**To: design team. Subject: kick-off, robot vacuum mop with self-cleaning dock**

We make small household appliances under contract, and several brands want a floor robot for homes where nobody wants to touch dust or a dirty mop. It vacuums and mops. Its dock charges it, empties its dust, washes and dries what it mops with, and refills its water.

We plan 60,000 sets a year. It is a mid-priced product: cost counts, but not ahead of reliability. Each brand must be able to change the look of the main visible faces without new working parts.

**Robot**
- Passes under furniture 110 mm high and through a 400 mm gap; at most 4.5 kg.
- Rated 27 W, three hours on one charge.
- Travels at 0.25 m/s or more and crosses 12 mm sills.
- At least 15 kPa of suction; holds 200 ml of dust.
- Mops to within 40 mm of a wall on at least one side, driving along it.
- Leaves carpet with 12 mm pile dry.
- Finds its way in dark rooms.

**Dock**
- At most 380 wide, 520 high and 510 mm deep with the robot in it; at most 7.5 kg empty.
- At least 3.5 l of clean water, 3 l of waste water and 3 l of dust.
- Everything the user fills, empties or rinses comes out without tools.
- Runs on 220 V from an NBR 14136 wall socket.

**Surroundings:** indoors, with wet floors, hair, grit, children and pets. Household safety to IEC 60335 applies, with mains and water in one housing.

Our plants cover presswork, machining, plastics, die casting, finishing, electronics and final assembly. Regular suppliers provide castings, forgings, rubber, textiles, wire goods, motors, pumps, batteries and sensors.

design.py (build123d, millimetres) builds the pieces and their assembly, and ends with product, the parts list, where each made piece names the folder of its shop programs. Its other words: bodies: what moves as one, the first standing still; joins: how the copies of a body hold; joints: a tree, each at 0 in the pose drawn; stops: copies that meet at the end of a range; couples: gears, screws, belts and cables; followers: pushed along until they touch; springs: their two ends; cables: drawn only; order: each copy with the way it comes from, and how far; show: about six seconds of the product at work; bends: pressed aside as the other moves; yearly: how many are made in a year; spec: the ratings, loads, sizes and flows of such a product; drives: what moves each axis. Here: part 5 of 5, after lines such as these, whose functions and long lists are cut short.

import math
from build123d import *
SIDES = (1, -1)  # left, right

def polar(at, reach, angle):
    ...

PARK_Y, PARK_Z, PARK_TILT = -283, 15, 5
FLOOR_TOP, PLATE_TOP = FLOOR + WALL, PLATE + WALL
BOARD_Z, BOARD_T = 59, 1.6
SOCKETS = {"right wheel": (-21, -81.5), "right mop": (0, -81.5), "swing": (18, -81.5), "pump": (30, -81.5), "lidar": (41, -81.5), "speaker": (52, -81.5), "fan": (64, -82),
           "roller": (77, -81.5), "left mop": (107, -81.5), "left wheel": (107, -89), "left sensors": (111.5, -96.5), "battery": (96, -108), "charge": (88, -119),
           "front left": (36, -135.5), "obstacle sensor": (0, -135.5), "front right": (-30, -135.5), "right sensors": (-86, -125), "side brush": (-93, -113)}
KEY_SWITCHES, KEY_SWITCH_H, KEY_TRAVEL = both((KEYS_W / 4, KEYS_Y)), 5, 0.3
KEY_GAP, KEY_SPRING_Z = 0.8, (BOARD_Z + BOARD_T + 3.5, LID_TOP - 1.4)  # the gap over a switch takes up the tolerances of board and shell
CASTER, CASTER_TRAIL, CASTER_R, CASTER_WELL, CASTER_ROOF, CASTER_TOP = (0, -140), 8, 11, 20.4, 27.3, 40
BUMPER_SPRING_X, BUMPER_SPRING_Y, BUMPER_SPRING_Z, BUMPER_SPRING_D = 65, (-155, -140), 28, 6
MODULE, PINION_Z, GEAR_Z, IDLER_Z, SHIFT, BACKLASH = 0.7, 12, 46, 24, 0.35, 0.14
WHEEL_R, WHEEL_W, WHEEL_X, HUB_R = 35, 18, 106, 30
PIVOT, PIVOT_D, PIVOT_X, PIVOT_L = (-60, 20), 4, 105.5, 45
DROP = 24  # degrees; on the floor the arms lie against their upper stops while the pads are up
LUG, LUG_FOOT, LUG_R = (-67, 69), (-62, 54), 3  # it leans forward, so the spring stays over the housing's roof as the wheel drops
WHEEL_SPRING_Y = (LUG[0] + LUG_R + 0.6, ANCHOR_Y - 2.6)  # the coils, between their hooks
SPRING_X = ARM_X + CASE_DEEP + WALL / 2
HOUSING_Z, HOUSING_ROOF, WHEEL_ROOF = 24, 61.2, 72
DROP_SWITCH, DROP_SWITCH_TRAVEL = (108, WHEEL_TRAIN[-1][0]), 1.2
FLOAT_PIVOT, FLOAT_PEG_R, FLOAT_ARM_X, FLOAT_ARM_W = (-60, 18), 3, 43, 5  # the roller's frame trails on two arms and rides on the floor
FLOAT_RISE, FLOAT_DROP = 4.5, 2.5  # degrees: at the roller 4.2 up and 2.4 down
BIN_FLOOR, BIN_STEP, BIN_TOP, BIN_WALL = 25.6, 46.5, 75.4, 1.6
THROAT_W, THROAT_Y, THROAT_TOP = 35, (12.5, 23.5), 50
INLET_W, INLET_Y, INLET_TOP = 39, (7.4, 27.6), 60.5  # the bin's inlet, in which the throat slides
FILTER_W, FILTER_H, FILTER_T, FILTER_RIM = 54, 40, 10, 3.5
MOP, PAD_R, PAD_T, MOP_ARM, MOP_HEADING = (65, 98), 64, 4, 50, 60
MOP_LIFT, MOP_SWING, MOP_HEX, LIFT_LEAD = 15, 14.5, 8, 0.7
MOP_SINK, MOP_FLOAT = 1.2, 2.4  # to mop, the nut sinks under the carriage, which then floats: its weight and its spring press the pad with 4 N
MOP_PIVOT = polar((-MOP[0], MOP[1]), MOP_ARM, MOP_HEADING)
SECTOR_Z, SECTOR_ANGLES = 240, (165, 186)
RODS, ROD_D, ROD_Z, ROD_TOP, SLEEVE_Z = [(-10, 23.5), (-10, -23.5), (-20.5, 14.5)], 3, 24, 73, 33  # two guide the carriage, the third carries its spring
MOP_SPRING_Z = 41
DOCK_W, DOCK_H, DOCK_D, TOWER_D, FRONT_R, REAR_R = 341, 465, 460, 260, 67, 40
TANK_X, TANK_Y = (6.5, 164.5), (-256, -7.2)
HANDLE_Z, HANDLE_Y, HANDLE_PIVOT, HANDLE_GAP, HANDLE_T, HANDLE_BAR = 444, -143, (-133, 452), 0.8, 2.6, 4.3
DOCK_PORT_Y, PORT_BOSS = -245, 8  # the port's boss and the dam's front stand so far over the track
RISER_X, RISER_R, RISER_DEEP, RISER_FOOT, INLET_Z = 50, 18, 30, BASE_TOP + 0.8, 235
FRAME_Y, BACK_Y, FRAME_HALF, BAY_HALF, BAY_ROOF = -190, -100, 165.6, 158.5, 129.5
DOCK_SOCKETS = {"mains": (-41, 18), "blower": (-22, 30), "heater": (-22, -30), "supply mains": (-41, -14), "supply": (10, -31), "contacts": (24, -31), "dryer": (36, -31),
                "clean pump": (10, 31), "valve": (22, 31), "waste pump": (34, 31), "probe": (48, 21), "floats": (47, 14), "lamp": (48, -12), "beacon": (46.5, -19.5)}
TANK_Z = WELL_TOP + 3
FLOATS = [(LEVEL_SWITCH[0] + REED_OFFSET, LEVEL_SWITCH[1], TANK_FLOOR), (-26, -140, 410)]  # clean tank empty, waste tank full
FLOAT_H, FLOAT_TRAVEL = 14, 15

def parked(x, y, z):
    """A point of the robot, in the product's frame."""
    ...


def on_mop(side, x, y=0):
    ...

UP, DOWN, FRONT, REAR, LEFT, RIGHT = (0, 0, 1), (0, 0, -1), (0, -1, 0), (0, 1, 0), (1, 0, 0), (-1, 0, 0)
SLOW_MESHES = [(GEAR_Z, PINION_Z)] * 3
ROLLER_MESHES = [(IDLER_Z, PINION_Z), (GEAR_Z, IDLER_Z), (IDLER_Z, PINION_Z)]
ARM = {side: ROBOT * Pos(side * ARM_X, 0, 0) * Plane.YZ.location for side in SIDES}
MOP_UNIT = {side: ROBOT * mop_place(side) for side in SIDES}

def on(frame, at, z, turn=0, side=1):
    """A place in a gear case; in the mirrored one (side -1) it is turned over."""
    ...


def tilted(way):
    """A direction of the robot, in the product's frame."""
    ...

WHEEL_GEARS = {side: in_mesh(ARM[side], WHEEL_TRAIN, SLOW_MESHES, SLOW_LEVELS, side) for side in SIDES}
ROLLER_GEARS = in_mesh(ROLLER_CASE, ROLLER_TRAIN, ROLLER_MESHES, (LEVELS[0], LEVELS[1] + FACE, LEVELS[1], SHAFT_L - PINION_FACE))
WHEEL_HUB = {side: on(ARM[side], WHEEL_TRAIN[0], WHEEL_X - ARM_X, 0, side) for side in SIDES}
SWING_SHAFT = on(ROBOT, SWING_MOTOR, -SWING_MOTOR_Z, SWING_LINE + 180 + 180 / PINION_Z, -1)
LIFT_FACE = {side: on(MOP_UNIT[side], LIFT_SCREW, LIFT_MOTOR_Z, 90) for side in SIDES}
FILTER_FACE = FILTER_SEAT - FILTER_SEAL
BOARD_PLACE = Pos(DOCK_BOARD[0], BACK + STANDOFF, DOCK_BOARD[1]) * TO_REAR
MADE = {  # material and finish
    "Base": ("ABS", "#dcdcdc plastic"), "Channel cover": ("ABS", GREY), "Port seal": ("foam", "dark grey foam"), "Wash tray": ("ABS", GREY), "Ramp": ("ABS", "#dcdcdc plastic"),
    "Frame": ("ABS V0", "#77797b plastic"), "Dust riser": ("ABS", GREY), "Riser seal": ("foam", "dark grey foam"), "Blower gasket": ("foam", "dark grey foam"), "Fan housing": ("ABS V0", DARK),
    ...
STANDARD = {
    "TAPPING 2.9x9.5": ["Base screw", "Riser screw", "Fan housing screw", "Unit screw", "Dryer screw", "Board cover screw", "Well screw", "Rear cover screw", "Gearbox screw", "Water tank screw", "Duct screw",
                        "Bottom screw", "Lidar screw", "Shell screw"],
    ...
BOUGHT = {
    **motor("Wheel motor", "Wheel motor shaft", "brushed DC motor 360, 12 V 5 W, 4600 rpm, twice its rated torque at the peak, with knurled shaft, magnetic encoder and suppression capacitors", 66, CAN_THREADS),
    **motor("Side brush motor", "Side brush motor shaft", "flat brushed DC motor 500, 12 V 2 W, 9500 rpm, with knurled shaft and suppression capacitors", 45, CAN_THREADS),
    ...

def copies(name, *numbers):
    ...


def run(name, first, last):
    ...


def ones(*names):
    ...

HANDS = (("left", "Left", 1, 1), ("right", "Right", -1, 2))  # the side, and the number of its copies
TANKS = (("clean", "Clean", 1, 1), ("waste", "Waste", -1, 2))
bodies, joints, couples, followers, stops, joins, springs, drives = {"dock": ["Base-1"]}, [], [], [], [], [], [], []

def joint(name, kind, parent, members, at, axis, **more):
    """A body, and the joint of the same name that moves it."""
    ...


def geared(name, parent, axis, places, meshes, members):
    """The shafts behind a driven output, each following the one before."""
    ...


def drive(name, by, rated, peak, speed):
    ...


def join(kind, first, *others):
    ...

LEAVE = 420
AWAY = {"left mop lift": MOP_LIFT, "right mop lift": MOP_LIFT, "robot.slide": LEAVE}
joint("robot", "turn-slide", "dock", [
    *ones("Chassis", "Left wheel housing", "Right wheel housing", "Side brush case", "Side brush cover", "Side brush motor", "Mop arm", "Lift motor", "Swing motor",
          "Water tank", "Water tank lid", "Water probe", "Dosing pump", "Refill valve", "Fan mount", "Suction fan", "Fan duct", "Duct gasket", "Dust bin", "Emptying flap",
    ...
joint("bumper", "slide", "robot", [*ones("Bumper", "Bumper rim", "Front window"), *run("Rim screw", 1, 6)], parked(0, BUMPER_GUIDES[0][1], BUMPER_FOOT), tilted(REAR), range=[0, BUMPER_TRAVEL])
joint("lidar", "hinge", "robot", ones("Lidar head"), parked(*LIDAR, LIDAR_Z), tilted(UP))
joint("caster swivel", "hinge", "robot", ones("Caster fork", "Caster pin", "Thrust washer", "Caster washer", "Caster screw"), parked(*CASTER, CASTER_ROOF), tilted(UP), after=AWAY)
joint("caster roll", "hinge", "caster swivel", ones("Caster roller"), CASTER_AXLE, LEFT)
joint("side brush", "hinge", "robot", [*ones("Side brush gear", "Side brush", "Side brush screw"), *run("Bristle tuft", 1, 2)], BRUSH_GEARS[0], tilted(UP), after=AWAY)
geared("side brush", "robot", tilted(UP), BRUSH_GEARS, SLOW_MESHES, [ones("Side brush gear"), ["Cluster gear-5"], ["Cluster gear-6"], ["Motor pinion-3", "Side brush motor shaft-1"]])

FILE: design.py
joint("roller float", "hinge", "robot", [*ones("Roller frame", "Roller case", "Roller case cover", "Roller motor", "Roller guard", "Floor strip", "Throat gasket"), "Gearbox screw-3",
                                         *run("Motor screw", 7, 8), *run("Gear cover screw", 4, 6), *run("Roller gear pin", 1, 2), *run("Roller bush", 1, 2)],
      parked(0, *FLOAT_PIVOT), LEFT, range=[-FLOAT_DROP, FLOAT_RISE], holds_by="load", lifted=True, after=AWAY)
stops += [{"joint": "roller float", "at": at, "between": ones("Roller frame", other)} for at, other in ((-FLOAT_DROP, "Bottom cover"), (FLOAT_RISE, "Chassis"))]
joint("roller", "hinge", "roller float", ones("Roller gear", "Roller", "Roller shaft", "Roller cap"), ROLLER_GEARS[0], LEFT)
geared("roller", "roller float", LEFT, ROLLER_GEARS, ROLLER_MESHES, [ones("Roller gear"), ["Cluster gear-7"], ones("Idler gear"), ["Motor pinion-4", "Roller motor shaft-1"]])
joint("mop swing", "hinge", "robot", [*copies("Mop arm", 2), "Lift motor-2", *run("Micro motor screw", 3, 4), *run("Guide rod", 4, 6), "Mop spring-2"],
      parked(*MOP_PIVOT, PLATE_TOP), tilted(DOWN), range=[0, MOP_SWING], after=AWAY)
joint("swing pinion", "hinge", "robot", ones("Swing pinion", "Swing motor shaft"), SWING_SHAFT, tilted(DOWN))
couples.append({"follows": "swing pinion", "drive": "mop swing", "ratio": -SECTOR_Z / PINION_Z, "between": ["Swing pinion-1", "Mop arm-2"]})
drive("lidar", ones("Lidar base", "Lidar head"), 0.004, 0.01, 2160)
drive("side brush", ones("Side brush motor", "Side brush motor shaft"), 0.05, 0.15, 1010)
drive("roller", ones("Roller motor", "Roller motor shaft"), 0.05, 0.2, 7430)
drive("mop swing", ones("Swing motor", "Swing motor shaft"), 0.3, 0.8, 15)
for hand, Hand, side, k in HANDS:
    arm, tyre, lift, floating, spin = f"{hand} suspension", f"{hand} wheel", f"{hand} mop lift", f"{hand} mop float", f"{hand} mop spin"
    joint(arm, "hinge", "robot", [*ones(f"{Hand} wheel arm", f"{Hand} arm cover"), *(f"{name}-{k}" for name in ("Axle bush", "Axle end bush", "Wheel motor", "Pivot rod")),
                                  *run("Arm screw", 3 * k - 2, 3 * k), *run("Motor screw", 2 * k - 1, 2 * k), *run("Gear pin", 2 * k - 1, 2 * k)],
          on(ARM[side], PIVOT, 0), RIGHT, range=[0, DROP], lifted=True, after=AWAY)
    stops += [{"joint": arm, "at": 0, "between": ones(f"{Hand} wheel arm", f"{Hand} wheel housing")}, {"joint": arm, "at": DROP, "between": ones(f"{Hand} arm cover", f"{Hand} wheel housing")}]
    plunger = [f"Drop switch plunger-{k}", f"Wheel drop switch-{k}"]
    joint(f"{hand} drop switch", "slide", "robot", plunger[:1], parked(side * DROP_SWITCH[0], DROP_SWITCH[1], HOUSING_ROOF), tilted(DOWN), range=[0, DROP_SWITCH_TRAVEL], holds_by=plunger)
    followers.append({"joint": f"{hand} drop switch", "between": [plunger[0], f"Wheel motor-{k}"], "toward": 1})
    joint(tyre, "hinge", arm, [f"{name}-{k}" for name in ("Axle gear", "Axle", "Wheel", "Tyre")], WHEEL_HUB[side], LEFT)
    geared(tyre, arm, LEFT, WHEEL_GEARS[side], SLOW_MESHES, [[f"Axle gear-{k}"], [f"Cluster gear-{2 * k - 1}"], [f"Cluster gear-{2 * k}"], [f"Motor pinion-{k}", f"Wheel motor shaft-{k}"]])
    seat = "robot" if side > 0 else "mop swing"
    joint(lift, "slide", seat, [f"Lift nut-{k}"], LIFT_FACE[side], tilted(UP), range=[-MOP_SINK, MOP_LIFT])
    joint(floating, "slide", lift, [f"Mop carriage-{k}", f"Mop motor-{k}", *run("Mop motor screw", 4 * k - 3, 4 * k)], LIFT_FACE[side], tilted(UP), range=[0, MOP_FLOAT])
    stops += [{"joint": floating, "at": at, "between": [f"Mop carriage-{k}", f"Lift nut-{k}"]} for at in (0, MOP_FLOAT)]
    joint(f"{hand} lift screw", "hinge", seat, [f"Lift screw-{k}"], LIFT_FACE[side], tilted(UP))
    couples.append({"follows": f"{hand} lift screw", "drive": lift, "ratio": -360 / LIFT_LEAD, "between": [f"Lift screw-{k}", f"Lift nut-{k}"]})
    joint(spin, "hinge", floating, [f"{name}-{k}" for name in ("Mop spindle", "Mop stub", "Pad holder", "Pad magnet", "Mop pad")], MOP_UNIT[side], tilted(UP))
    key_at, pressed = parked(*KEY_SWITCHES[k - 1], BOARD_Z + KEY_SWITCH_H), KEY_GAP + KEY_TRAVEL
    joint(f"{hand} key", "slide", "robot", [f"Key-{k}"], key_at, tilted(DOWN), range=[0, pressed])
    joint(f"{hand} key plunger", "slide", "robot", [f"Key plunger-{k}"], key_at, tilted(DOWN), range=[0, KEY_TRAVEL], holds_by=[f"Key plunger-{k}", f"Key switch-{k}"])
    followers.append({"joint": f"{hand} key plunger", "between": [f"Key plunger-{k}", f"Key-{k}"], "toward": -1})
    stops += [{"joint": f"{hand} key", "at": 0, "between": [f"Key-{k}", "Robot shell-1"]}, {"joint": f"{hand} key", "at": pressed, "between": [f"Key-{k}", f"Key plunger-{k}"]},
              {"joint": f"{hand} key plunger", "at": KEY_TRAVEL, "between": [f"Key plunger-{k}", f"Key switch-{k}"]}]
    drive(tyre, [f"Wheel motor-{k}", f"Wheel motor shaft-{k}"], 0.32, 0.6, 490)
    drive(lift, [f"Lift motor-{k}", f"Lift screw-{k}"], 13, 30, 10)
    drive(spin, [f"Mop motor-{k}", f"Mop spindle-{k}"], 0.15, 0.4, 1020)
    x = side * BUMPER_SPRING_X
    springs += [{"copy": f"Wheel spring-{k}", "from": [arm, parked(side * SPRING_X, WHEEL_SPRING_Y[0], LUG[1])], "to": ["robot", parked(side * SPRING_X, WHEEL_SPRING_Y[1], LUG[1])]},
                {"copy": f"Bumper spring-{k}", "from": ["bumper", parked(x, BUMPER_SPRING_Y[0], BUMPER_SPRING_Z)], "to": ["robot", parked(x, BUMPER_SPRING_Y[1], BUMPER_SPRING_Z)]},
                {"copy": f"Mop spring-{k}", "from": [floating, parked(*on_mop(side, *RODS[2]), MOP_SPRING_Z)], "to": [seat, parked(*on_mop(side, *RODS[2]), ROD_TOP)]},
                {"copy": f"Key spring-{k}", "from": ["robot", parked(*KEY_SWITCHES[k - 1], KEY_SPRING_Z[0])], "to": [f"{hand} key", parked(*KEY_SWITCHES[k - 1], KEY_SPRING_Z[1])]}]
    join("press", f"{Hand} wheel arm-1", f"Axle bush-{k}", f"Pivot rod-{k}", *run("Gear pin", 2 * k - 1, 2 * k))
    join("press", f"{Hand} arm cover-1", f"Axle end bush-{k}")
    join("glue", f"{Hand} wheel housing-1", f"Wheel drop switch-{k}")
    join("press", f"Axle-{k}", f"Axle gear-{k}", f"Wheel-{k}")
    join("press", f"Wheel-{k}", f"Tyre-{k}")
    join("press", f"Wheel motor shaft-{k}", f"Motor pinion-{k}")
    join("press", f"Mop arm-{k}", *run("Guide rod", 3 * k - 2, 3 * k))
    join("glue", f"Mop spindle-{k}", f"Mop stub-{k}")  # retaining compound; the flat carries the torque
    join("glue", f"Pad holder-{k}", f"Pad magnet-{k}", f"Mop pad-{k}")  # the pad's hook and loop tape
    join("magnet", f"Mop stub-{k}", f"Pad magnet-{k}")
for water, Water, side, k in TANKS:
    joint(f"{water} tank", "slide", "dock", [*ones(f"{Water} tank", f"{Water} lid"), *(f"{name}-{k}" for name in ("Lid seal", "Float washer", "Float screw")),
                                             *run("Handle pin", 2 * k - 1, 2 * k), *ones("Tank valve" if side > 0 else "Relief valve")],
          (side * sum(TANK_X) / 2, sum(TANK_Y) / 2, TANK_Z), UP, range=[0, 160], comes_out=True)
    joint(f"{water} handle", "hinge", f"{water} tank", ones(f"{Water} handle"), (side * sum(TANK_X) / 2, *HANDLE_PIVOT), LEFT, range=[0, 90], holds_by="hand")
    joint(f"{water} float", "slide", f"{water} tank", [f"Float-{k}"], FLOATS[k - 1], UP, range=[0, FLOAT_TRAVEL], holds_by="load")
    stops += [{"joint": f"{water} float", "at": at, "between": [f"Float-{k}", other]} for at, other in ((0, f"{Water} tank-1"), (FLOAT_TRAVEL, f"Float washer-{k}"))]
    stops += [{"joint": f"{water} handle", "at": at, "between": ones(f"{Water} handle", f"{Water} tank")} for at in (0, 90)]
    join("press", f"{Water} tank-1", *run("Handle pin", 2 * k - 1, 2 * k))
    join("press", f"{Water} tank-1", f"Lid seal-{k}")  # only the squeezed foam holds the lid
    join("glue", f"{Water} lid-1", f"Lid seal-{k}")
join("glue", "Base-1", *run("Foot", 1, 4), "Port seal-1", "Riser seal-1")
join("rests", "Base-1", "Wash tray-1", "Ramp-1")
join("press", "Frame-1", "Dust bag-1")  # its collar's soft lip on the spigot
join("glue", "Frame-1", *run("Cover magnet", 1, 4), *run("Wash jet", 1, 2), *run("Spring contact", 1, 2), *run("Drain spout", 1, 2),
     *ones("Refill nozzle", "Beacon", "Link receiver", "Pick-up", "Basin probe"))
join("glue", "Front cover-1", *run("Cover magnet", 5, 8), "Door seal-1")
join("glue", "Upper shell-1", "Light pipe-1", *run("Tank port seal", 1, 3))
join("glue", "Light pipe-1", "Status lamp-1")
join("glue", "Clean tank-1", "Tank valve-1")
join("glue", "Waste tank-1", "Relief valve-1")
join("press", "Caster fork-1", "Caster pin-1")
join("press", "Side brush case-1", *run("Gear pin", 5, 6))
join("press", "Side brush motor shaft-1", "Motor pinion-3")
join("glue", "Side brush-1", *run("Bristle tuft", 1, 2))
join("press", "Roller case-1", *run("Roller gear pin", 1, 2), "Roller bush-1")
join("press", "Roller motor shaft-1", "Motor pinion-4")
join("press", "Roller shaft-1", "Roller-1", "Roller cap-1")
join("snap", "Roller frame-1", "Roller guard-1")
join("glue", "Roller frame-1", "Throat gasket-1")
join("glue", "Swing motor shaft-1", "Swing pinion-1")  # the flat carries the torque
join("glue", "Roller guard-1", "Floor strip-1")
join("glue", "Water tank-1", *run("Hose barb", 1, 3))
join("glue", "Water tank lid-1", "Water probe-1")
join("glue", "Filter-1", "Filter seal-1")
join("weld", "Water tank-1", "Water tank lid-1")
join("glue", "Fan duct-1", "Duct gasket-1")
join("glue", "Chassis-1", "Fan mount-1", "Speaker-1", "Counterweight-1", *run("Hose barb", 4, 6))
join("glue", "Dust bin-1", "Emptying flap-1")  # along the edge with the pegs; the rest bends open under the dock's suction and has no joint
join("snap", "Dust bin-1", "Bin lid-1")
join("solder", "Main board-1", *run("Key switch", 1, 2))
join("weld", "Bumper-1", "Front window-1")
join("glue", "Robot shell-1", *run("Lid magnet", 1, 3))
join("glue", "Top lid-1", *run("Lid magnet", 4, 6))
joins += [[f"Cover magnet-{k + 4}", f"Cover magnet-{k}", "magnet"] for k in (1, 2, 3, 4)] + [[f"Lid magnet-{k + 3}", f"Lid magnet-{k}", "magnet"] for k in (1, 2, 3)]


# ---------------------------------------------------------------- order of assembly
def put(members, way=None, travel=30):
    step = {"put": [members] if isinstance(members, str) else members}
    return step | {"from": way, "travel": travel} if way else step


def group(name, steps, way, travel=60):
    return [{"group": name, "steps": steps}, put(f"@{name}", way, travel)]


def by_path(name, steps, *moves):
    return [{"group": name, "steps": steps}, {"put": [f"@{name}"], "path": list(moves)}]


TOP, BELOW = tilted(UP), tilted(DOWN)


def wheel_module(hand, Hand, side, k):
    out, inward = (side, 0, 0), (-side, 0, 0)
    return [*group(f"{hand} wheel module", [
        put(f"{Hand} wheel arm-1"), put(f"Axle bush-{k}", inward), put([f"Wheel motor-{k}", f"Wheel motor shaft-{k}"], inward), put(run("Motor screw", 2 * k - 1, 2 * k), out),
        put(f"Motor pinion-{k}", out), put(run("Gear pin", 2 * k - 1, 2 * k), out), put(f"Cluster gear-{2 * k}", out), put(f"Cluster gear-{2 * k - 1}", out),
        *group(f"{hand} hub", [put(f"Wheel-{k}"), put(f"Tyre-{k}", out), put(f"Axle-{k}", inward, 45)], inward), put(f"Axle gear-{k}", out),
        *group(f"{hand} cover", [put(f"{Hand} arm cover-1"), put(f"Axle end bush-{k}", inward)], out, 20), put(run("Arm screw", 3 * k - 2, 3 * k), out)], TOP, 90),
        put(f"Pivot rod-{k}", out, 70)]


def wheel_housing(hand, Hand, side, k):
    return [put(f"{Hand} wheel housing-1", TOP, 70), put(run("Housing screw", 3 * k - 2, 3 * k), TOP, 60), put([f"Wheel drop switch-{k}", f"Drop switch plunger-{k}"], TOP),
            put(f"Spring anchor screw-{k}", TOP), put(f"Wheel spring-{k}", TOP)]


def mop_unit(hand, Hand, side, k):
    aside = [tilted((0, 0, 4.1)), tilted((0, 9, 0))] if side < 0 else []  # the sector slides under the swing motor
    return [*by_path(f"{hand} mop arm", [put(f"Mop arm-{k}"), put([f"Lift motor-{k}", f"Lift screw-{k}"], BELOW, 60), put(run("Micro motor screw", 2 * k - 1, 2 * k), TOP)],
                     *aside, tilted((0, 0, 60))),
            put(run("Mop arm washer", 2 * k - 1, 2 * k), TOP), put(run("Mop arm screw", 2 * k - 1, 2 * k), TOP),
            *group(f"{hand} carriage", [put(f"Mop carriage-{k}"), put(f"Lift nut-{k}", tilted((*polar((0, 0), -1, 90 + side * (90 - MOP_HEADING)), 0)), 12), put([f"Mop motor-{k}", f"Mop spindle-{k}"], BELOW),
                                        put(run("Mop motor screw", 4 * k - 3, 4 * k), TOP), put(f"Mop stub-{k}", BELOW)], TOP, 70),
            put(f"Mop spring-{k}", TOP), put(run("Guide rod", 3 * k - 2, 3 * k), TOP, 60)]


def tank(water, Water, side, k):
    return group(f"{water} tank", [
        put(f"{Water} tank-1"), put(ones("Tank valve" if side > 0 else "Relief valve"), UP, 150), put(f"Float-{k}", UP, 150), put(f"Float washer-{k}", UP, 130), put(f"Float screw-{k}", UP, 130),
        put(f"{Water} handle-1", UP), put(f"Handle pin-{2 * k - 1}", (-side, 0, 0)), put(f"Handle pin-{2 * k}", (side, 0, 0)),
        *group(f"{water} lid", [put(f"{Water} lid-1"), put(f"Lid seal-{k}", DOWN)], UP, 35)], UP, 160)


robot_steps = [
    put("Chassis-1"), put("Counterweight-1", TOP), put(run("Hose barb", 4, 6), TOP),
    *group("roller frame", [
        put("Roller frame-1"), put("Throat gasket-1", TOP),
        *group("roller gearbox", [put("Roller case-1"), put("Roller bush-1", RIGHT), put(ones("Roller motor", "Roller motor shaft"), RIGHT), put(run("Motor screw", 7, 8), LEFT),
                                  put("Motor pinion-4", LEFT), put(run("Roller gear pin", 1, 2), LEFT), put("Roller gear-1", LEFT), put("Cluster gear-7", LEFT), put("Idler gear-1", LEFT),
                                  put("Roller case cover-1", LEFT), put(run("Gear cover screw", 4, 6), LEFT)], LEFT, 50),
        put("Gearbox screw-3", TOP)], BELOW, 80),
    put("Battery-1", BELOW, 50), put("Bottom cover-1", BELOW), put(run("Bottom screw", 1, 4), BELOW),
    *group("side brush gearbox", [put("Side brush case-1"), put(ones("Side brush motor", "Side brush motor shaft"), TOP), put(run("Motor screw", 5, 6), BELOW), put("Motor pinion-3", BELOW),
                                  put(run("Gear pin", 5, 6), BELOW), put("Cluster gear-6", BELOW), put("Cluster gear-5", BELOW), put("Side brush gear-1", BELOW),
                                  put("Side brush cover-1", BELOW), put(run("Gear cover screw", 1, 3), BELOW)], TOP, 70),
    put(run("Gearbox screw", 1, 2), TOP),
    *[step for hand in HANDS for step in wheel_module(*hand)],
    *group("bumper", [put("Bumper-1"), put("Front window-1", tilted(REAR)), put("Bumper rim-1", BELOW), put(run("Rim screw", 1, 6), BELOW)], TOP, 70),
    put(run("Bumper washer", 1, 2), TOP, 60), put(run("Bumper screw", 1, 2), TOP, 60), put(run("Bumper spring", 1, 2), TOP, 60),
    *[step for hand in HANDS for step in wheel_housing(*hand)],
    *group("caster", [put("Caster fork-1"), put("Caster roller-1", BELOW), put("Caster pin-1", LEFT), put("Thrust washer-1", TOP)], BELOW), put("Caster washer-1", TOP), put("Caster screw-1", TOP),
    put(ones("Swing motor", "Swing motor shaft"), TOP), put(run("Micro motor screw", 5, 6), BELOW),
    *[step for hand in HANDS for step in mop_unit(*hand)], put("Swing pinion-1", BELOW),
    put("Fan mount-1", TOP, 60), put("Suction fan-1", TOP, 60), *group("duct", [put("Fan duct-1"), put("Duct gasket-1", tilted(FRONT))], TOP), put(run("Duct screw", 1, 2), TOP),
    *group("water tank", [put("Water tank-1"), put("Water tank lid-1", TOP), put("Water probe-1", TOP), put(run("Hose barb", 1, 3), RIGHT)], TOP), put(run("Water tank screw", 1, 2), TOP),
    put("Dosing pump-1", TOP, 50), put(run("Dosing pump screw", 1, 2), TOP, 50), put("Speaker-1", TOP, 60),
    put(run("Charging contact", 1, 2), TOP), put(run("Contact screw", 1, 2), TOP),
    put([*run("Cliff sensor", 1, 4), *run("Bumper switch", 1, 2), *ones("Wall sensor", "Dock receiver", "Carpet sensor")], TOP, 60), put(run("Sensor screw", 1, 9), TOP, 60),
    put("Obstacle sensor-1", TOP, 60), put(run("Sensor screw", 10, 11), TOP, 60),
    put(ones("Lidar base", "Lidar head"), TOP, 40), put(run("Lidar screw", 1, 4), TOP),
    *group("main board", [put("Main board-1"), *[put([f"Key switch-{k}", f"Key plunger-{k}"], TOP) for k in (1, 2)]], TOP), put(run("Board screw", 1, 4), TOP),
    put(run("Key spring", 1, 2), TOP),
    *group("top", [put("Robot shell-1"), put("Turret cap-1", TOP), put(run("Cap screw", 1, 3), BELOW), put(run("Lid magnet", 1, 3), TOP), put("Refill valve-1", tilted(REAR)),
                   put(run("Key", 1, 2), BELOW)], TOP, 80),
    put(run("Shell screw", 1, 12), BELOW, 50),
    *by_path("roller", [put("Roller shaft-1"), put("Roller-1", LEFT, 180), put("Roller cap-1", RIGHT), put("Roller bush-2", RIGHT)], (-5.2, 0, 0), tilted((0, 0, -50))),
    *group("guard", [put("Roller guard-1"), put("Floor strip-1", TOP, 20)], BELOW, 30),
    *group("side brush", [put("Side brush-1"), put(run("Bristle tuft", 1, 2), TOP)], BELOW), put("Side brush screw-1", BELOW),
    *[step for k in (1, 2) for step in group(f"pad {k}", [put(f"Pad holder-{k}"), put(f"Pad magnet-{k}", TOP), put(f"Mop pad-{k}", BELOW)], BELOW, 30)],
    *group("bin", [put("Dust bin-1"), put("Emptying flap-1", BELOW), *group("filter", [put("Filter-1"), put("Filter seal-1", tilted(REAR))], TOP, 45), put("Bin lid-1", TOP)], TOP, 70),
    *group("top lid", [put("Top lid-1"), put(run("Lid magnet", 4, 6), BELOW)], TOP, 30)]
order = [
    put("Base-1"), put("Channel cover-1", DOWN), put(run("Channel screw", 1, 4), DOWN), put(run("Foot", 1, 4), DOWN), put(ones("Port seal", "Riser seal"), UP),
    *group("frame", [
        put("Frame-1"), put([*run("Spring contact", 1, 2), *run("Wash jet", 1, 2), *run("Drain spout", 1, 2), *ones("Refill nozzle", "Beacon", "Link receiver")], REAR, 40),
        put([*run("Cover magnet", 1, 4), *ones("Pick-up", "Basin probe")], FRONT, 110),
        put("Dust riser-1", REAR), put(run("Riser screw", 1, 4), REAR), put("Blower gasket-1", REAR), put("Emptying fan-1", REAR), put("Blower gasket-2", REAR),
        put("Fan housing-1", REAR, 100), put(run("Fan housing screw", 1, 4), REAR, 100),
        put(ones("Power supply", "Dryer duct", "Clean water pump", "Water valve", "Waste pump", "Dock board"), REAR, 120), put(run("Unit screw", 1, 10), REAR, 120),
        put(run("Dock board screw", 1, 4), REAR), put("Dryer-1", REAR, 60), put(run("Dryer screw", 1, 2), REAR, 60), put("Board cover-1", REAR, 90), put(run("Board cover screw", 1, 2), REAR, 90)], UP),
    put(run("Base screw", 1, 4), DOWN),
    *group("upper shell", [put("Upper shell-1"), *group("light", [put("Light pipe-1"), put("Status lamp-1", REAR)], REAR, 15), put(run("Tank port seal", 1, 3), UP, 170),
                           put(ones("Level switch", "Level probe"), DOWN, 140), put(run("Level switch screw", 1, 2), DOWN, 80)], UP, 90),
    put(run("Well screw", 1, 4), UP, 170),
    put("Lower body-1", REAR, 220),  # only now: till here the hoses and leads of the upper shell are in reach from both sides and from behind
    *group("rear cover", [put("Rear cover-1"), put("Mains inlet-1", FRONT), put(run("Inlet screw", 1, 2), FRONT)], REAR, 80), put(run("Rear cover screw", 1, 7), REAR, 80),
    put("Dust bag-1", FRONT, 170), *group("front cover", [put("Front cover-1"), put(run("Cover magnet", 5, 8), REAR), put("Door seal-1", REAR, 70)], FRONT, 80),
    {"put": ["Wash tray-1"], "path": [(0, 0, 25), (0, -200, 0)]}, put("Ramp-1", UP),
    *[step for water in TANKS for step in tank(*water)],
    *by_path("robot", robot_steps, (0, -4, 0), (0, 0, 4), (0, -4.5, 0), (0, 0, 5), (0, -LEAVE, 0))]  # with its pads down, it is lifted over the dam

# ---------------------------------------------------------------- cables and hoses
ZH_PLUG, PH_PLUG, XH_PLUG, VH_PLUG = 5.6, 8, 9.8, 16.5  # JST plugs in their sockets: where the wires leave them, above the board
PLUG_H = {**dict.fromkeys(("swing", "obstacle sensor", "speaker", "front left", "front right", "probe", "lamp"), ZH_PLUG),
          **dict.fromkeys(("battery", "charge", "fan", "supply", "contacts"), XH_PLUG), **dict.fromkeys(("mains", "blower", "heater", "supply mains"), VH_PLUG)}


def cable(d, finish, body, corners, to=None, aside=0):
    """In straight runs from corner to corner of a body, or so far beside them, each corner well rounded; the last run may lie on another body."""
    corners = [Vector(p if body == "dock" else parked(*p)) for p in corners]
    legs = [q - p for p, q in zip(corners, corners[1:])]
    room = [leg.length * (0.48 if 0 < k < len(legs) - 1 else 0.96) for k, leg in enumerate(legs)]
    ways = [leg.normalized() for leg in legs]
    across = Vector(aside, 0, 0)
    stations = [(corners[0] + across, ways[0])]
    for corner, before, after, cut in zip(corners[1:], ways, ways[1:], map(min, room, room[1:])):
        stations.append((corner - before * cut + across, before))
        across -= (before + after) * across.dot(after) / (1 + before.dot(after))  # round the bend without a twist
        stations.append((corner + after * cut + across, after))
    stations.append((corners[-1] + across, ways[-1]))
    carriers = [body] * (len(stations) - 2) + [to or body] * 2
    return {"d": d, "finish": finish, "through": [[carrier, tuple(p), tuple(way)] for carrier, (p, way) in zip(carriers, stations)]}


def wires(socket, width, body, corners, to=None):
    """The charging contacts have one wire each; any other bundle is drawn as a twin lead"""
    if socket in ("charge", "contacts"):
        return [cable(width, "red rubber", body, corners, to)]
    colours = ("brown rubber", "blue rubber") if PLUG_H.get(socket) == VH_PLUG else ("red rubber", "black rubber")
    live = 1 if socket in ("blower", "heater") else -1  # the side of the plug
    return [cable(width / 2, finish, body, corners, to, side * live * width / 4) for side, finish in zip(SIDES, colours)]


def lead(socket, along, width, rise, *corners, to=None):
    x, y = SOCKETS[socket]
    return wires(socket, width, "robot", [(x + along, y, z) for z in (BOARD_Z + BOARD_T + PLUG_H.get(socket, PH_PLUG), rise)] + list(corners), to)


def dock_lead(socket, along, width, turn, *corners):
    x, y = DOCK_SOCKETS[socket]
    plug = (BOARD_PLACE * Pos(x + along, y, BOARD_T + PLUG_H.get(socket, PH_PLUG))).position
    return wires(socket, width, "dock", [tuple(plug), (plug.X, turn, plug.Z), *corners])


def hose(body, d, *corners):
    """A silicone hose, drawn as a cable, without the spring clip at each end"""
    return cable(d, "white rubber", body, corners)


# Dock. 220 V, 2.5 A from the IEC 60320 C18 inlet ("mains"), with a T 4 A fuse and a varistor on the dock board: the 12 A relay K1, with its snubber, feeds the
#   emptying fan ("blower"), K2 the heater ("heater"), and "supply mains" the power supply. Its 19 V, 2.5 A ("supply") go through MOSFETs to the clean water pump,
#   the valve, the waste pump and the dryer's blower (each on the socket of its name), and to the charging contacts ("contacts") once the robot is docked.
#   5 V and 3.3 V are made on the board for the relays, the controller, the level switches ("floats"), the basin's probe ("probe"), the status lamp ("lamp"), and
#   the beacon and the receiver of the infrared link ("beacon"). The clean water pump stops when the basin's probe is wet, or the robot reports its tank full.
# Robot. 14.4 V, 6 A at the peak from the battery ("battery", with its thermistor), fused on the main board. A charger that starts by itself from the contacts
#   ("charge") holds 16.8 V and 1.3 A. A latch, set by a key or the dock, switches the rails on; it lets go on command, and at 11 V.
#   H-bridges drive the wheel motors ("left wheel", "right wheel", with their encoders and drop switches), the lift motors ("left mop", "right mop") and the
#   swing motor ("swing"). Low-side MOSFETs drive the mop motors ("left mop", "right mop"), the roller, the side brush and the dosing pump ("pump"). The fan has
#   its own driver ("fan"). 5 V, 2 A from a step-down converter feed the navigation module and the speaker, and through a switch the lidar and the obstacle sensor;
#   3.3 V, 0.6 A the controller, gyroscope, encoders, the tank's probe and the cliff, bumper, wall, carpet and dock sensors ("front left", "front right",
#   "left sensors", "right sensors"). There is no stop button: either key, a drop switch, a cliff or the bumper halts the drives.
cables = [
    *lead("battery", -1.2, 2.8, 85.5, (110, -122, 56.5), (131.5, -105.5, 15.5), (104, -102, 44.5), (90, -102, 44.5)),  # battery, with slack to draw the pack out
    *lead("fan", -2.5, 2.4, 75, (41, -30, 67.5), (41.5, -2.5, 72.5), (84.5, -5.5, 74.5), (88, 58.5, 67), (60, 67, 34.5), (53, 86.5, 28), (30.4, 80.4, 40), (26, 84.1, 40)),  # suction fan
    *lead("left wheel", -6, 2, 73, (73, -99, 70), (73, -74, 71), (89, -60, 71), (89, -60, 52), to="left suspension"),  # left wheel motor, with a loop for the drop
    *lead("right wheel", -6, 2, 74, (-89, -104, 70), (-89, -60, 66), (-89, -60, 52), to="right suspension"),  # right wheel motor, with a loop for the drop
    *lead("left mop", -7, 2, 74, (101, 112, 74), (70.1, 149.5, 43.9), (54.5, 140.5, 43.9), to="left mop float"),  # left mop motor
    *lead("right mop", -7, 2, 74, (-122, -47, 71), (-142, -19, 73), (-111, 115, 72), (-70.1, 149.5, 43.9), (-54.5, 140.5, 43.9), to="right mop float"),  # right mop motor
    *lead("left mop", -3, 1.6, 74, (132, -37, 72), (133, 44, 73), (103, 41, 72), (84, 46, 65), (91.7, 86.9, 29), (81.7, 81.1, 29)),  # left lift motor
    *lead("right mop", -3, 1.6, 75, (-53, -51, 66), (-80, -19, 68), (-102, 1, 72), (-102, 62, 60), (-80, 63, 45), (-60.8, 69, 29), (-71.3, 75.1, 29), to="mop swing"),  # right lift motor
    *lead("roller", 0, 2, 75, (37.5, -32.4, 58.3), (43.5, -22, 58.3), to="roller float"),  # roller motor
    *lead("charge", 1.25, 1.4, 75, (101, -30, 71), (102, 1, 71), (94, 10, 76), (83, 58, 42), (69, 69, 37), (63, 83, 28), (27, 133, 30), (17.5, 161.5, 48), (17.5, 161.5, 30.5)),  # left contact
    *lead("charge", -1.25, 1.4, 74, (35, -18, 70), (52, 6, 67), (82, -6, 74), (88, 84, 37), (86, 96, 28), (32, 142, 30), (-17.5, 161.5, 44), (-17.5, 161.5, 30.5)),  # right contact
    *lead("swing", -3, 1.6, 75, (-54, -57, 63), (-100, -5, 43), (-102, 59, 51), (-99, 75.5, 74), (-99, 75.5, 57.7)),  # swing motor
    *lead("pump", 0, 1.4, 72, (-67, -70, 68), (-145, -49, 75), (-135, 64, 72), (-135, 64, 65)),  # dosing pump
    *lead("lidar", -2, 1.6, 75, (34.6, -53.6, 69), (31, -52, 69)),  # lidar
    *lead("side brush", 0, 1.6, 74, (-61, -99.3, 73), (-61, -99.3, 67)),  # side brush motor
    *lead("obstacle sensor", -2.25, 1.6, 80, (0, -153, 65), (0, -153, 59)),  # obstacle sensor
    *lead("left wheel", 6, 1.2, 72, (108, -56.5, 72.2), (108, -56.5, 69.7)),  # left drop switch
    *lead("right wheel", 6, 1.2, 74, (-108, -56.5, 74), (-108, -56.5, 69.7)),  # right drop switch
    *lead("speaker", 0, 1.2, 79, (0, -49, 24), (0, -49, 21)),  # speaker
    *lead("front left", -1.5, 1.2, 78, (37, -150, 66), (28.5, -156.5, 33.7), (28.5, -156.5, 31.6)),  # left front cliff sensor
    *lead("front left", 1.5, 1.2, 75, (46, -145, 71), (47, -134, 33.7), (47, -134, 31.6)),  # left bumper switch
    *lead("front right", 1.5, 1.2, 75, (-38, -143, 72), (-28.5, -156.5, 33.7), (-28.5, -156.5, 31.6)),  # right front cliff sensor
    *lead("front right", -1.5, 1.2, 86, (-46, -148, 56), (-47, -134, 33.7), (-47, -134, 31.6)),  # right bumper switch
    *lead("left sensors", -3, 1.2, 74, (156, -17, 74.5), (155.5, -24, 34), (155.5, -24, 31.6)),  # left side cliff sensor
    *lead("left sensors", 3, 1.2, 77, (130, -77, 64), (137, 59, 75), (125, 58, 72.3), (125, 63.5, 72.3)),  # water probe
    *lead("left sensors", 1, 1.2, 72, (94, -77, 70), (25, -70, 46), (20, -47, 35), (20, -47, 31.6)),  # carpet sensor
    *lead("right sensors", -4, 1.2, 76, (-156, -71, 47), (-155.5, -24, 36), (-155.5, -24, 31.6)),  # right side cliff sensor
    *lead("right sensors", 0, 1.2, 73, (-164, -20, 74), (-159.3, 40, 35), (-159.3, 40, 31.6)),  # wall sensor
    *lead("right sensors", 4, 1.2, 75, (-136, -60, 67), (-128, 108, 73), (-33, 163, 70), (0, 163, 33.7), (0, 163, 31.6)),  # dock receiver
    hose("robot", 3, (93.5, 67.5, 65.5), (80, 67.5, 65.5), (88, 91, 53), (93, 87, 34.5), (93, 87, 25.5)),  # overflow to the left pad
    hose("robot", 3, (0, 163, 60), (0, 137, 60), (41, 163, 78), (110, 97, 47), (67, 58.5, 64), (93.5, 58.5, 64)),  # refill valve to tank
    hose("robot", 3, (93.5, 63, 29.6), (78, 63, 29.6), (90, 77, 54), (101, 104, 42), (40, 155, 29), (5, 145, 27), (-37, 154, 27), (-108, 125, 59), (-125, 58, 73), (-125, 58, 49)),  # tank to dosing pump
    hose("robot", 3, (-125, 74, 49), (-125, 74, 73), (-99, 128, 39), (-99, 128, 25.5)),  # pump to right pad
    hose("robot", 3, (-141, 74, 49), (-141, 74, 86), (-106, 121, 33), (-38, 156, 25), (2, 159, 38), (39, 154, 22), (99, 128, 51), (99, 128, 25.5)),  # pump to left pad
    *dock_lead("mains", 0, 3.6, -67, (-90, -68, 45), (-79, -60, 45), (-37, -57, 75), (60, -33, 85), (60, -21, 85)),  # inlet
    *dock_lead("blower", 0, 3.6, -67, (-118, -67, 34), (-90, -30, 60), (-36, -47, 144), (-36, -47, 164)),  # emptying fan
    *dock_lead("heater", 0, 3, -68, (-52, -68, 35), (-38, -46, 66), (-29, -46, 66)),  # heater
    *dock_lead("supply mains", 0, 3, -67, (-57, -73, 46), (-32, -54, 44), (25, -54, 47), (105, -52, 75), (105, -69, 75)),  # supply, 220 V
    *dock_lead("supply", 0, 2.4, -69, (-39, -80, 30), (-23, -84, 74), (21, -62, 80), (105, -62, 100), (105, -69, 100)),  # supply, 19 V
    *dock_lead("contacts", 2.5, 1.6, -67, (-47, -84, 37), (-22, -87, 61), (13, -75, 69.6), (13, -91, 69.6)),  # left contact
    *dock_lead("contacts", -2.5, 1.6, -68, (-55, -74, 30), (-13, -81, 69.6), (-13, -91, 69.6)),  # right contact
    *dock_lead("dryer", 0, 1.6, -76, (-44, -70, 37), (-31, -52, 59), (-32, -52, 71), (-5, -39, 92), (-5, -34, 92)),  # dryer blower
    *dock_lead("clean pump", 0, 1.6, -73, (-35, -93, 37), (-15, -81, 86), (65, -49, 153), (127, -121, 240), (127, -125, 240)),  # clean water pump
    *dock_lead("valve", 0, 1.6, -71, (-41, -93, 44), (-29, -92, 55), (24, -64, 93), (64, -54, 135), (109, -100, 159), (127, -144.2, 170), (127, -147, 170)),  # valve
    *dock_lead("waste pump", 0, 1.6, -77, (-80, -60, 29), (-97, -52, 111), (-137, -102, 220), (-137, -107, 220)),  # waste pump
    *dock_lead("probe", -0.75, 1.2, -76, (-48, -83, 36), (-48, -95, 36)),  # basin probe
    *dock_lead("floats", -1, 1.2, -78, (-47, -72, 46), (-40, -69, 46), (20, -84, 181), (30, -92, 249), (42, -93, 270), (71, -140, 300), (71, -140, 303.4)),  # clean level switch
    *dock_lead("floats", 1, 1.2, -78, (-44, -72, 30), (26, -97, 192), (5, -88, 274), (0, -140, 300), (0, -140, 303.4)),  # waste level switch
    *dock_lead("beacon", -2, 1.2, -76, (-61, -83, 68), (-46, -93, 38), (-30, -96, 55), (0, -89, 57), (0, -96, 57)),  # beacon
    *dock_lead("beacon", 2, 1.2, -74, (-45, -88, 29), (-31, -86, 64), (8, -76, 57), (8, -96, 57)),  # link receiver

    *dock_lead("lamp", 0, 1.2, -78, (-49, -80, 54), (-40, -83, 41), (24, -81, 199), (23, -94, 274), (16, -119, 276), (0, -180, 290), (0, -250, 290)),  # status lamp
    hose("dock", 11, (-66, -84, 38.5), (-66, 3, 38.5), (-95, -53, 194), (-125, -150, 253), (-125, -150, 298)),  # sump to waste tank
    hose("dock", 6, (-125, -70, 298), (-125, -70, 270), (-137, -130, 246), (-137, -144, 246)),  # waste tank to air pump
    hose("dock", 6, (-137, -144, 194), (-137, -108, 194), (-124, 12, 35), (-124, -89, 35)),  # air pump's exhaust to the basin
    hose("dock", 6, (0, -60, 298), (0, -60, 285), (36, -58, 183), (-97, -42, 68), (-112, -67, 35), (-112, -89, 35)),  # tank well's drain to the basin
    hose("dock", 6, (125, -150, 298), (125, -150, 280), (151, -132, 255), (141, -140, 226), (141, -156, 226)),  # clean tank to pump
    hose("dock", 6, (141, -156, 254), (141, -118, 254), (129, -70, 216), (136, -137, 180), (136, -164, 180)),  # pump to valve
    hose("dock", 6, (118, -164, 160), (118, -148, 160), (99, -63, 124), (0, -50, 89.5), (0, -88, 89.5)),  # valve to refill nozzle
    hose("dock", 6, (136, -164, 160), (136, -144, 160), (109, -56, 134), (80, -59, 33.5), (80, -89, 33.5)),  # valve to left jet
    hose("dock", 6, (90, -58, 68), (71.1, -58, 73.5), (-22, -36, 25), (-80, -65, 33.5), (-80, -89, 33.5)),  # branch to right jet; the tee isn't drawn
]


def travel(distance):
    """Both wheels and the caster after so many millimetres."""
    return {"robot.slide": distance, "left wheel": math.degrees(distance / WHEEL_R), "right wheel": math.degrees(distance / WHEEL_R), "caster roll": math.degrees(distance / CASTER_R)}


def working(turns):
    return {"side brush": 360 * turns, "roller": 1080 * turns, "left mop spin": 360 * turns, "right mop spin": -360 * turns, "lidar": 720 + 720 * turns}


product = {
    "name": "Robot vacuum mop with self-cleaning dock",
    "yearly": 60000,
    "pieces": {**{name: {"folder": name.lower().replace(" ", "_"), "material": material, "finish": finish} for name, (material, finish) in MADE.items()},
               **{name: {"bought": size} for size, names in STANDARD.items() for name in names}, **BOUGHT},
    "bodies": bodies, "joins": joins, "joints": joints, "stops": stops, "couples": couples, "followers": followers, "springs": springs, "drives": drives, "cables": cables, "order": order,
    "bends": [[tuft, "Roller-1"] for tuft in run("Bristle tuft", 1, 2)] + [["Throat gasket-1", other] for other in ones("Dust bin", "Chassis")],
    "show": [{"move": {"left mop lift": MOP_LIFT, "right mop lift": MOP_LIFT, "lidar": 360}, "seconds": 0.8},
             {"move": {**travel(130), "robot.turn": 1, "lidar": 540}, "seconds": 0.9, "steady": True},
             {"move": {**travel(260), "robot.turn": PARK_TILT, "lidar": 720}, "seconds": 0.9, "steady": True},
             {"move": {**travel(370), **working(1)}, "seconds": 1, "steady": True},
             {"move": {**travel(390), **working(2), "left mop lift": 0, "right mop lift": 0}, "seconds": 1, "steady": True},
             {"move": {**travel(LEAVE), **working(4), "mop swing": MOP_SWING, "clean handle": 90, "waste handle": 90}, "seconds": 1.8, "steady": True}],
    "spec": {"size": [None, None, DOCK_H], "grams": 3900 + 6600, "hot": {"Dryer-1": 60},  # the dryer's case, for air at 45 C: an estimate
             "volts": 220, "watts": 27, "run_hours": 3,  # the dock's volts, the robot's watts and hours; the dock draws about 530 W while it empties the bin
             "flows": [{"of": "air", "bar": 0.2, "in": parked(0, sum(THROAT_Y) / 2, BIN_FLOOR + 8), "out": parked(0, FILTER_FACE - FILTER_T - 7, INLET_TOP + 4), "bore": 10},
                       {"of": "air", "bar": 0.2, "in": (0, DOCK_PORT_Y, 12), "out": (RISER_X, BACK_Y - 15, INLET_Z), "bore": 11}]},
}
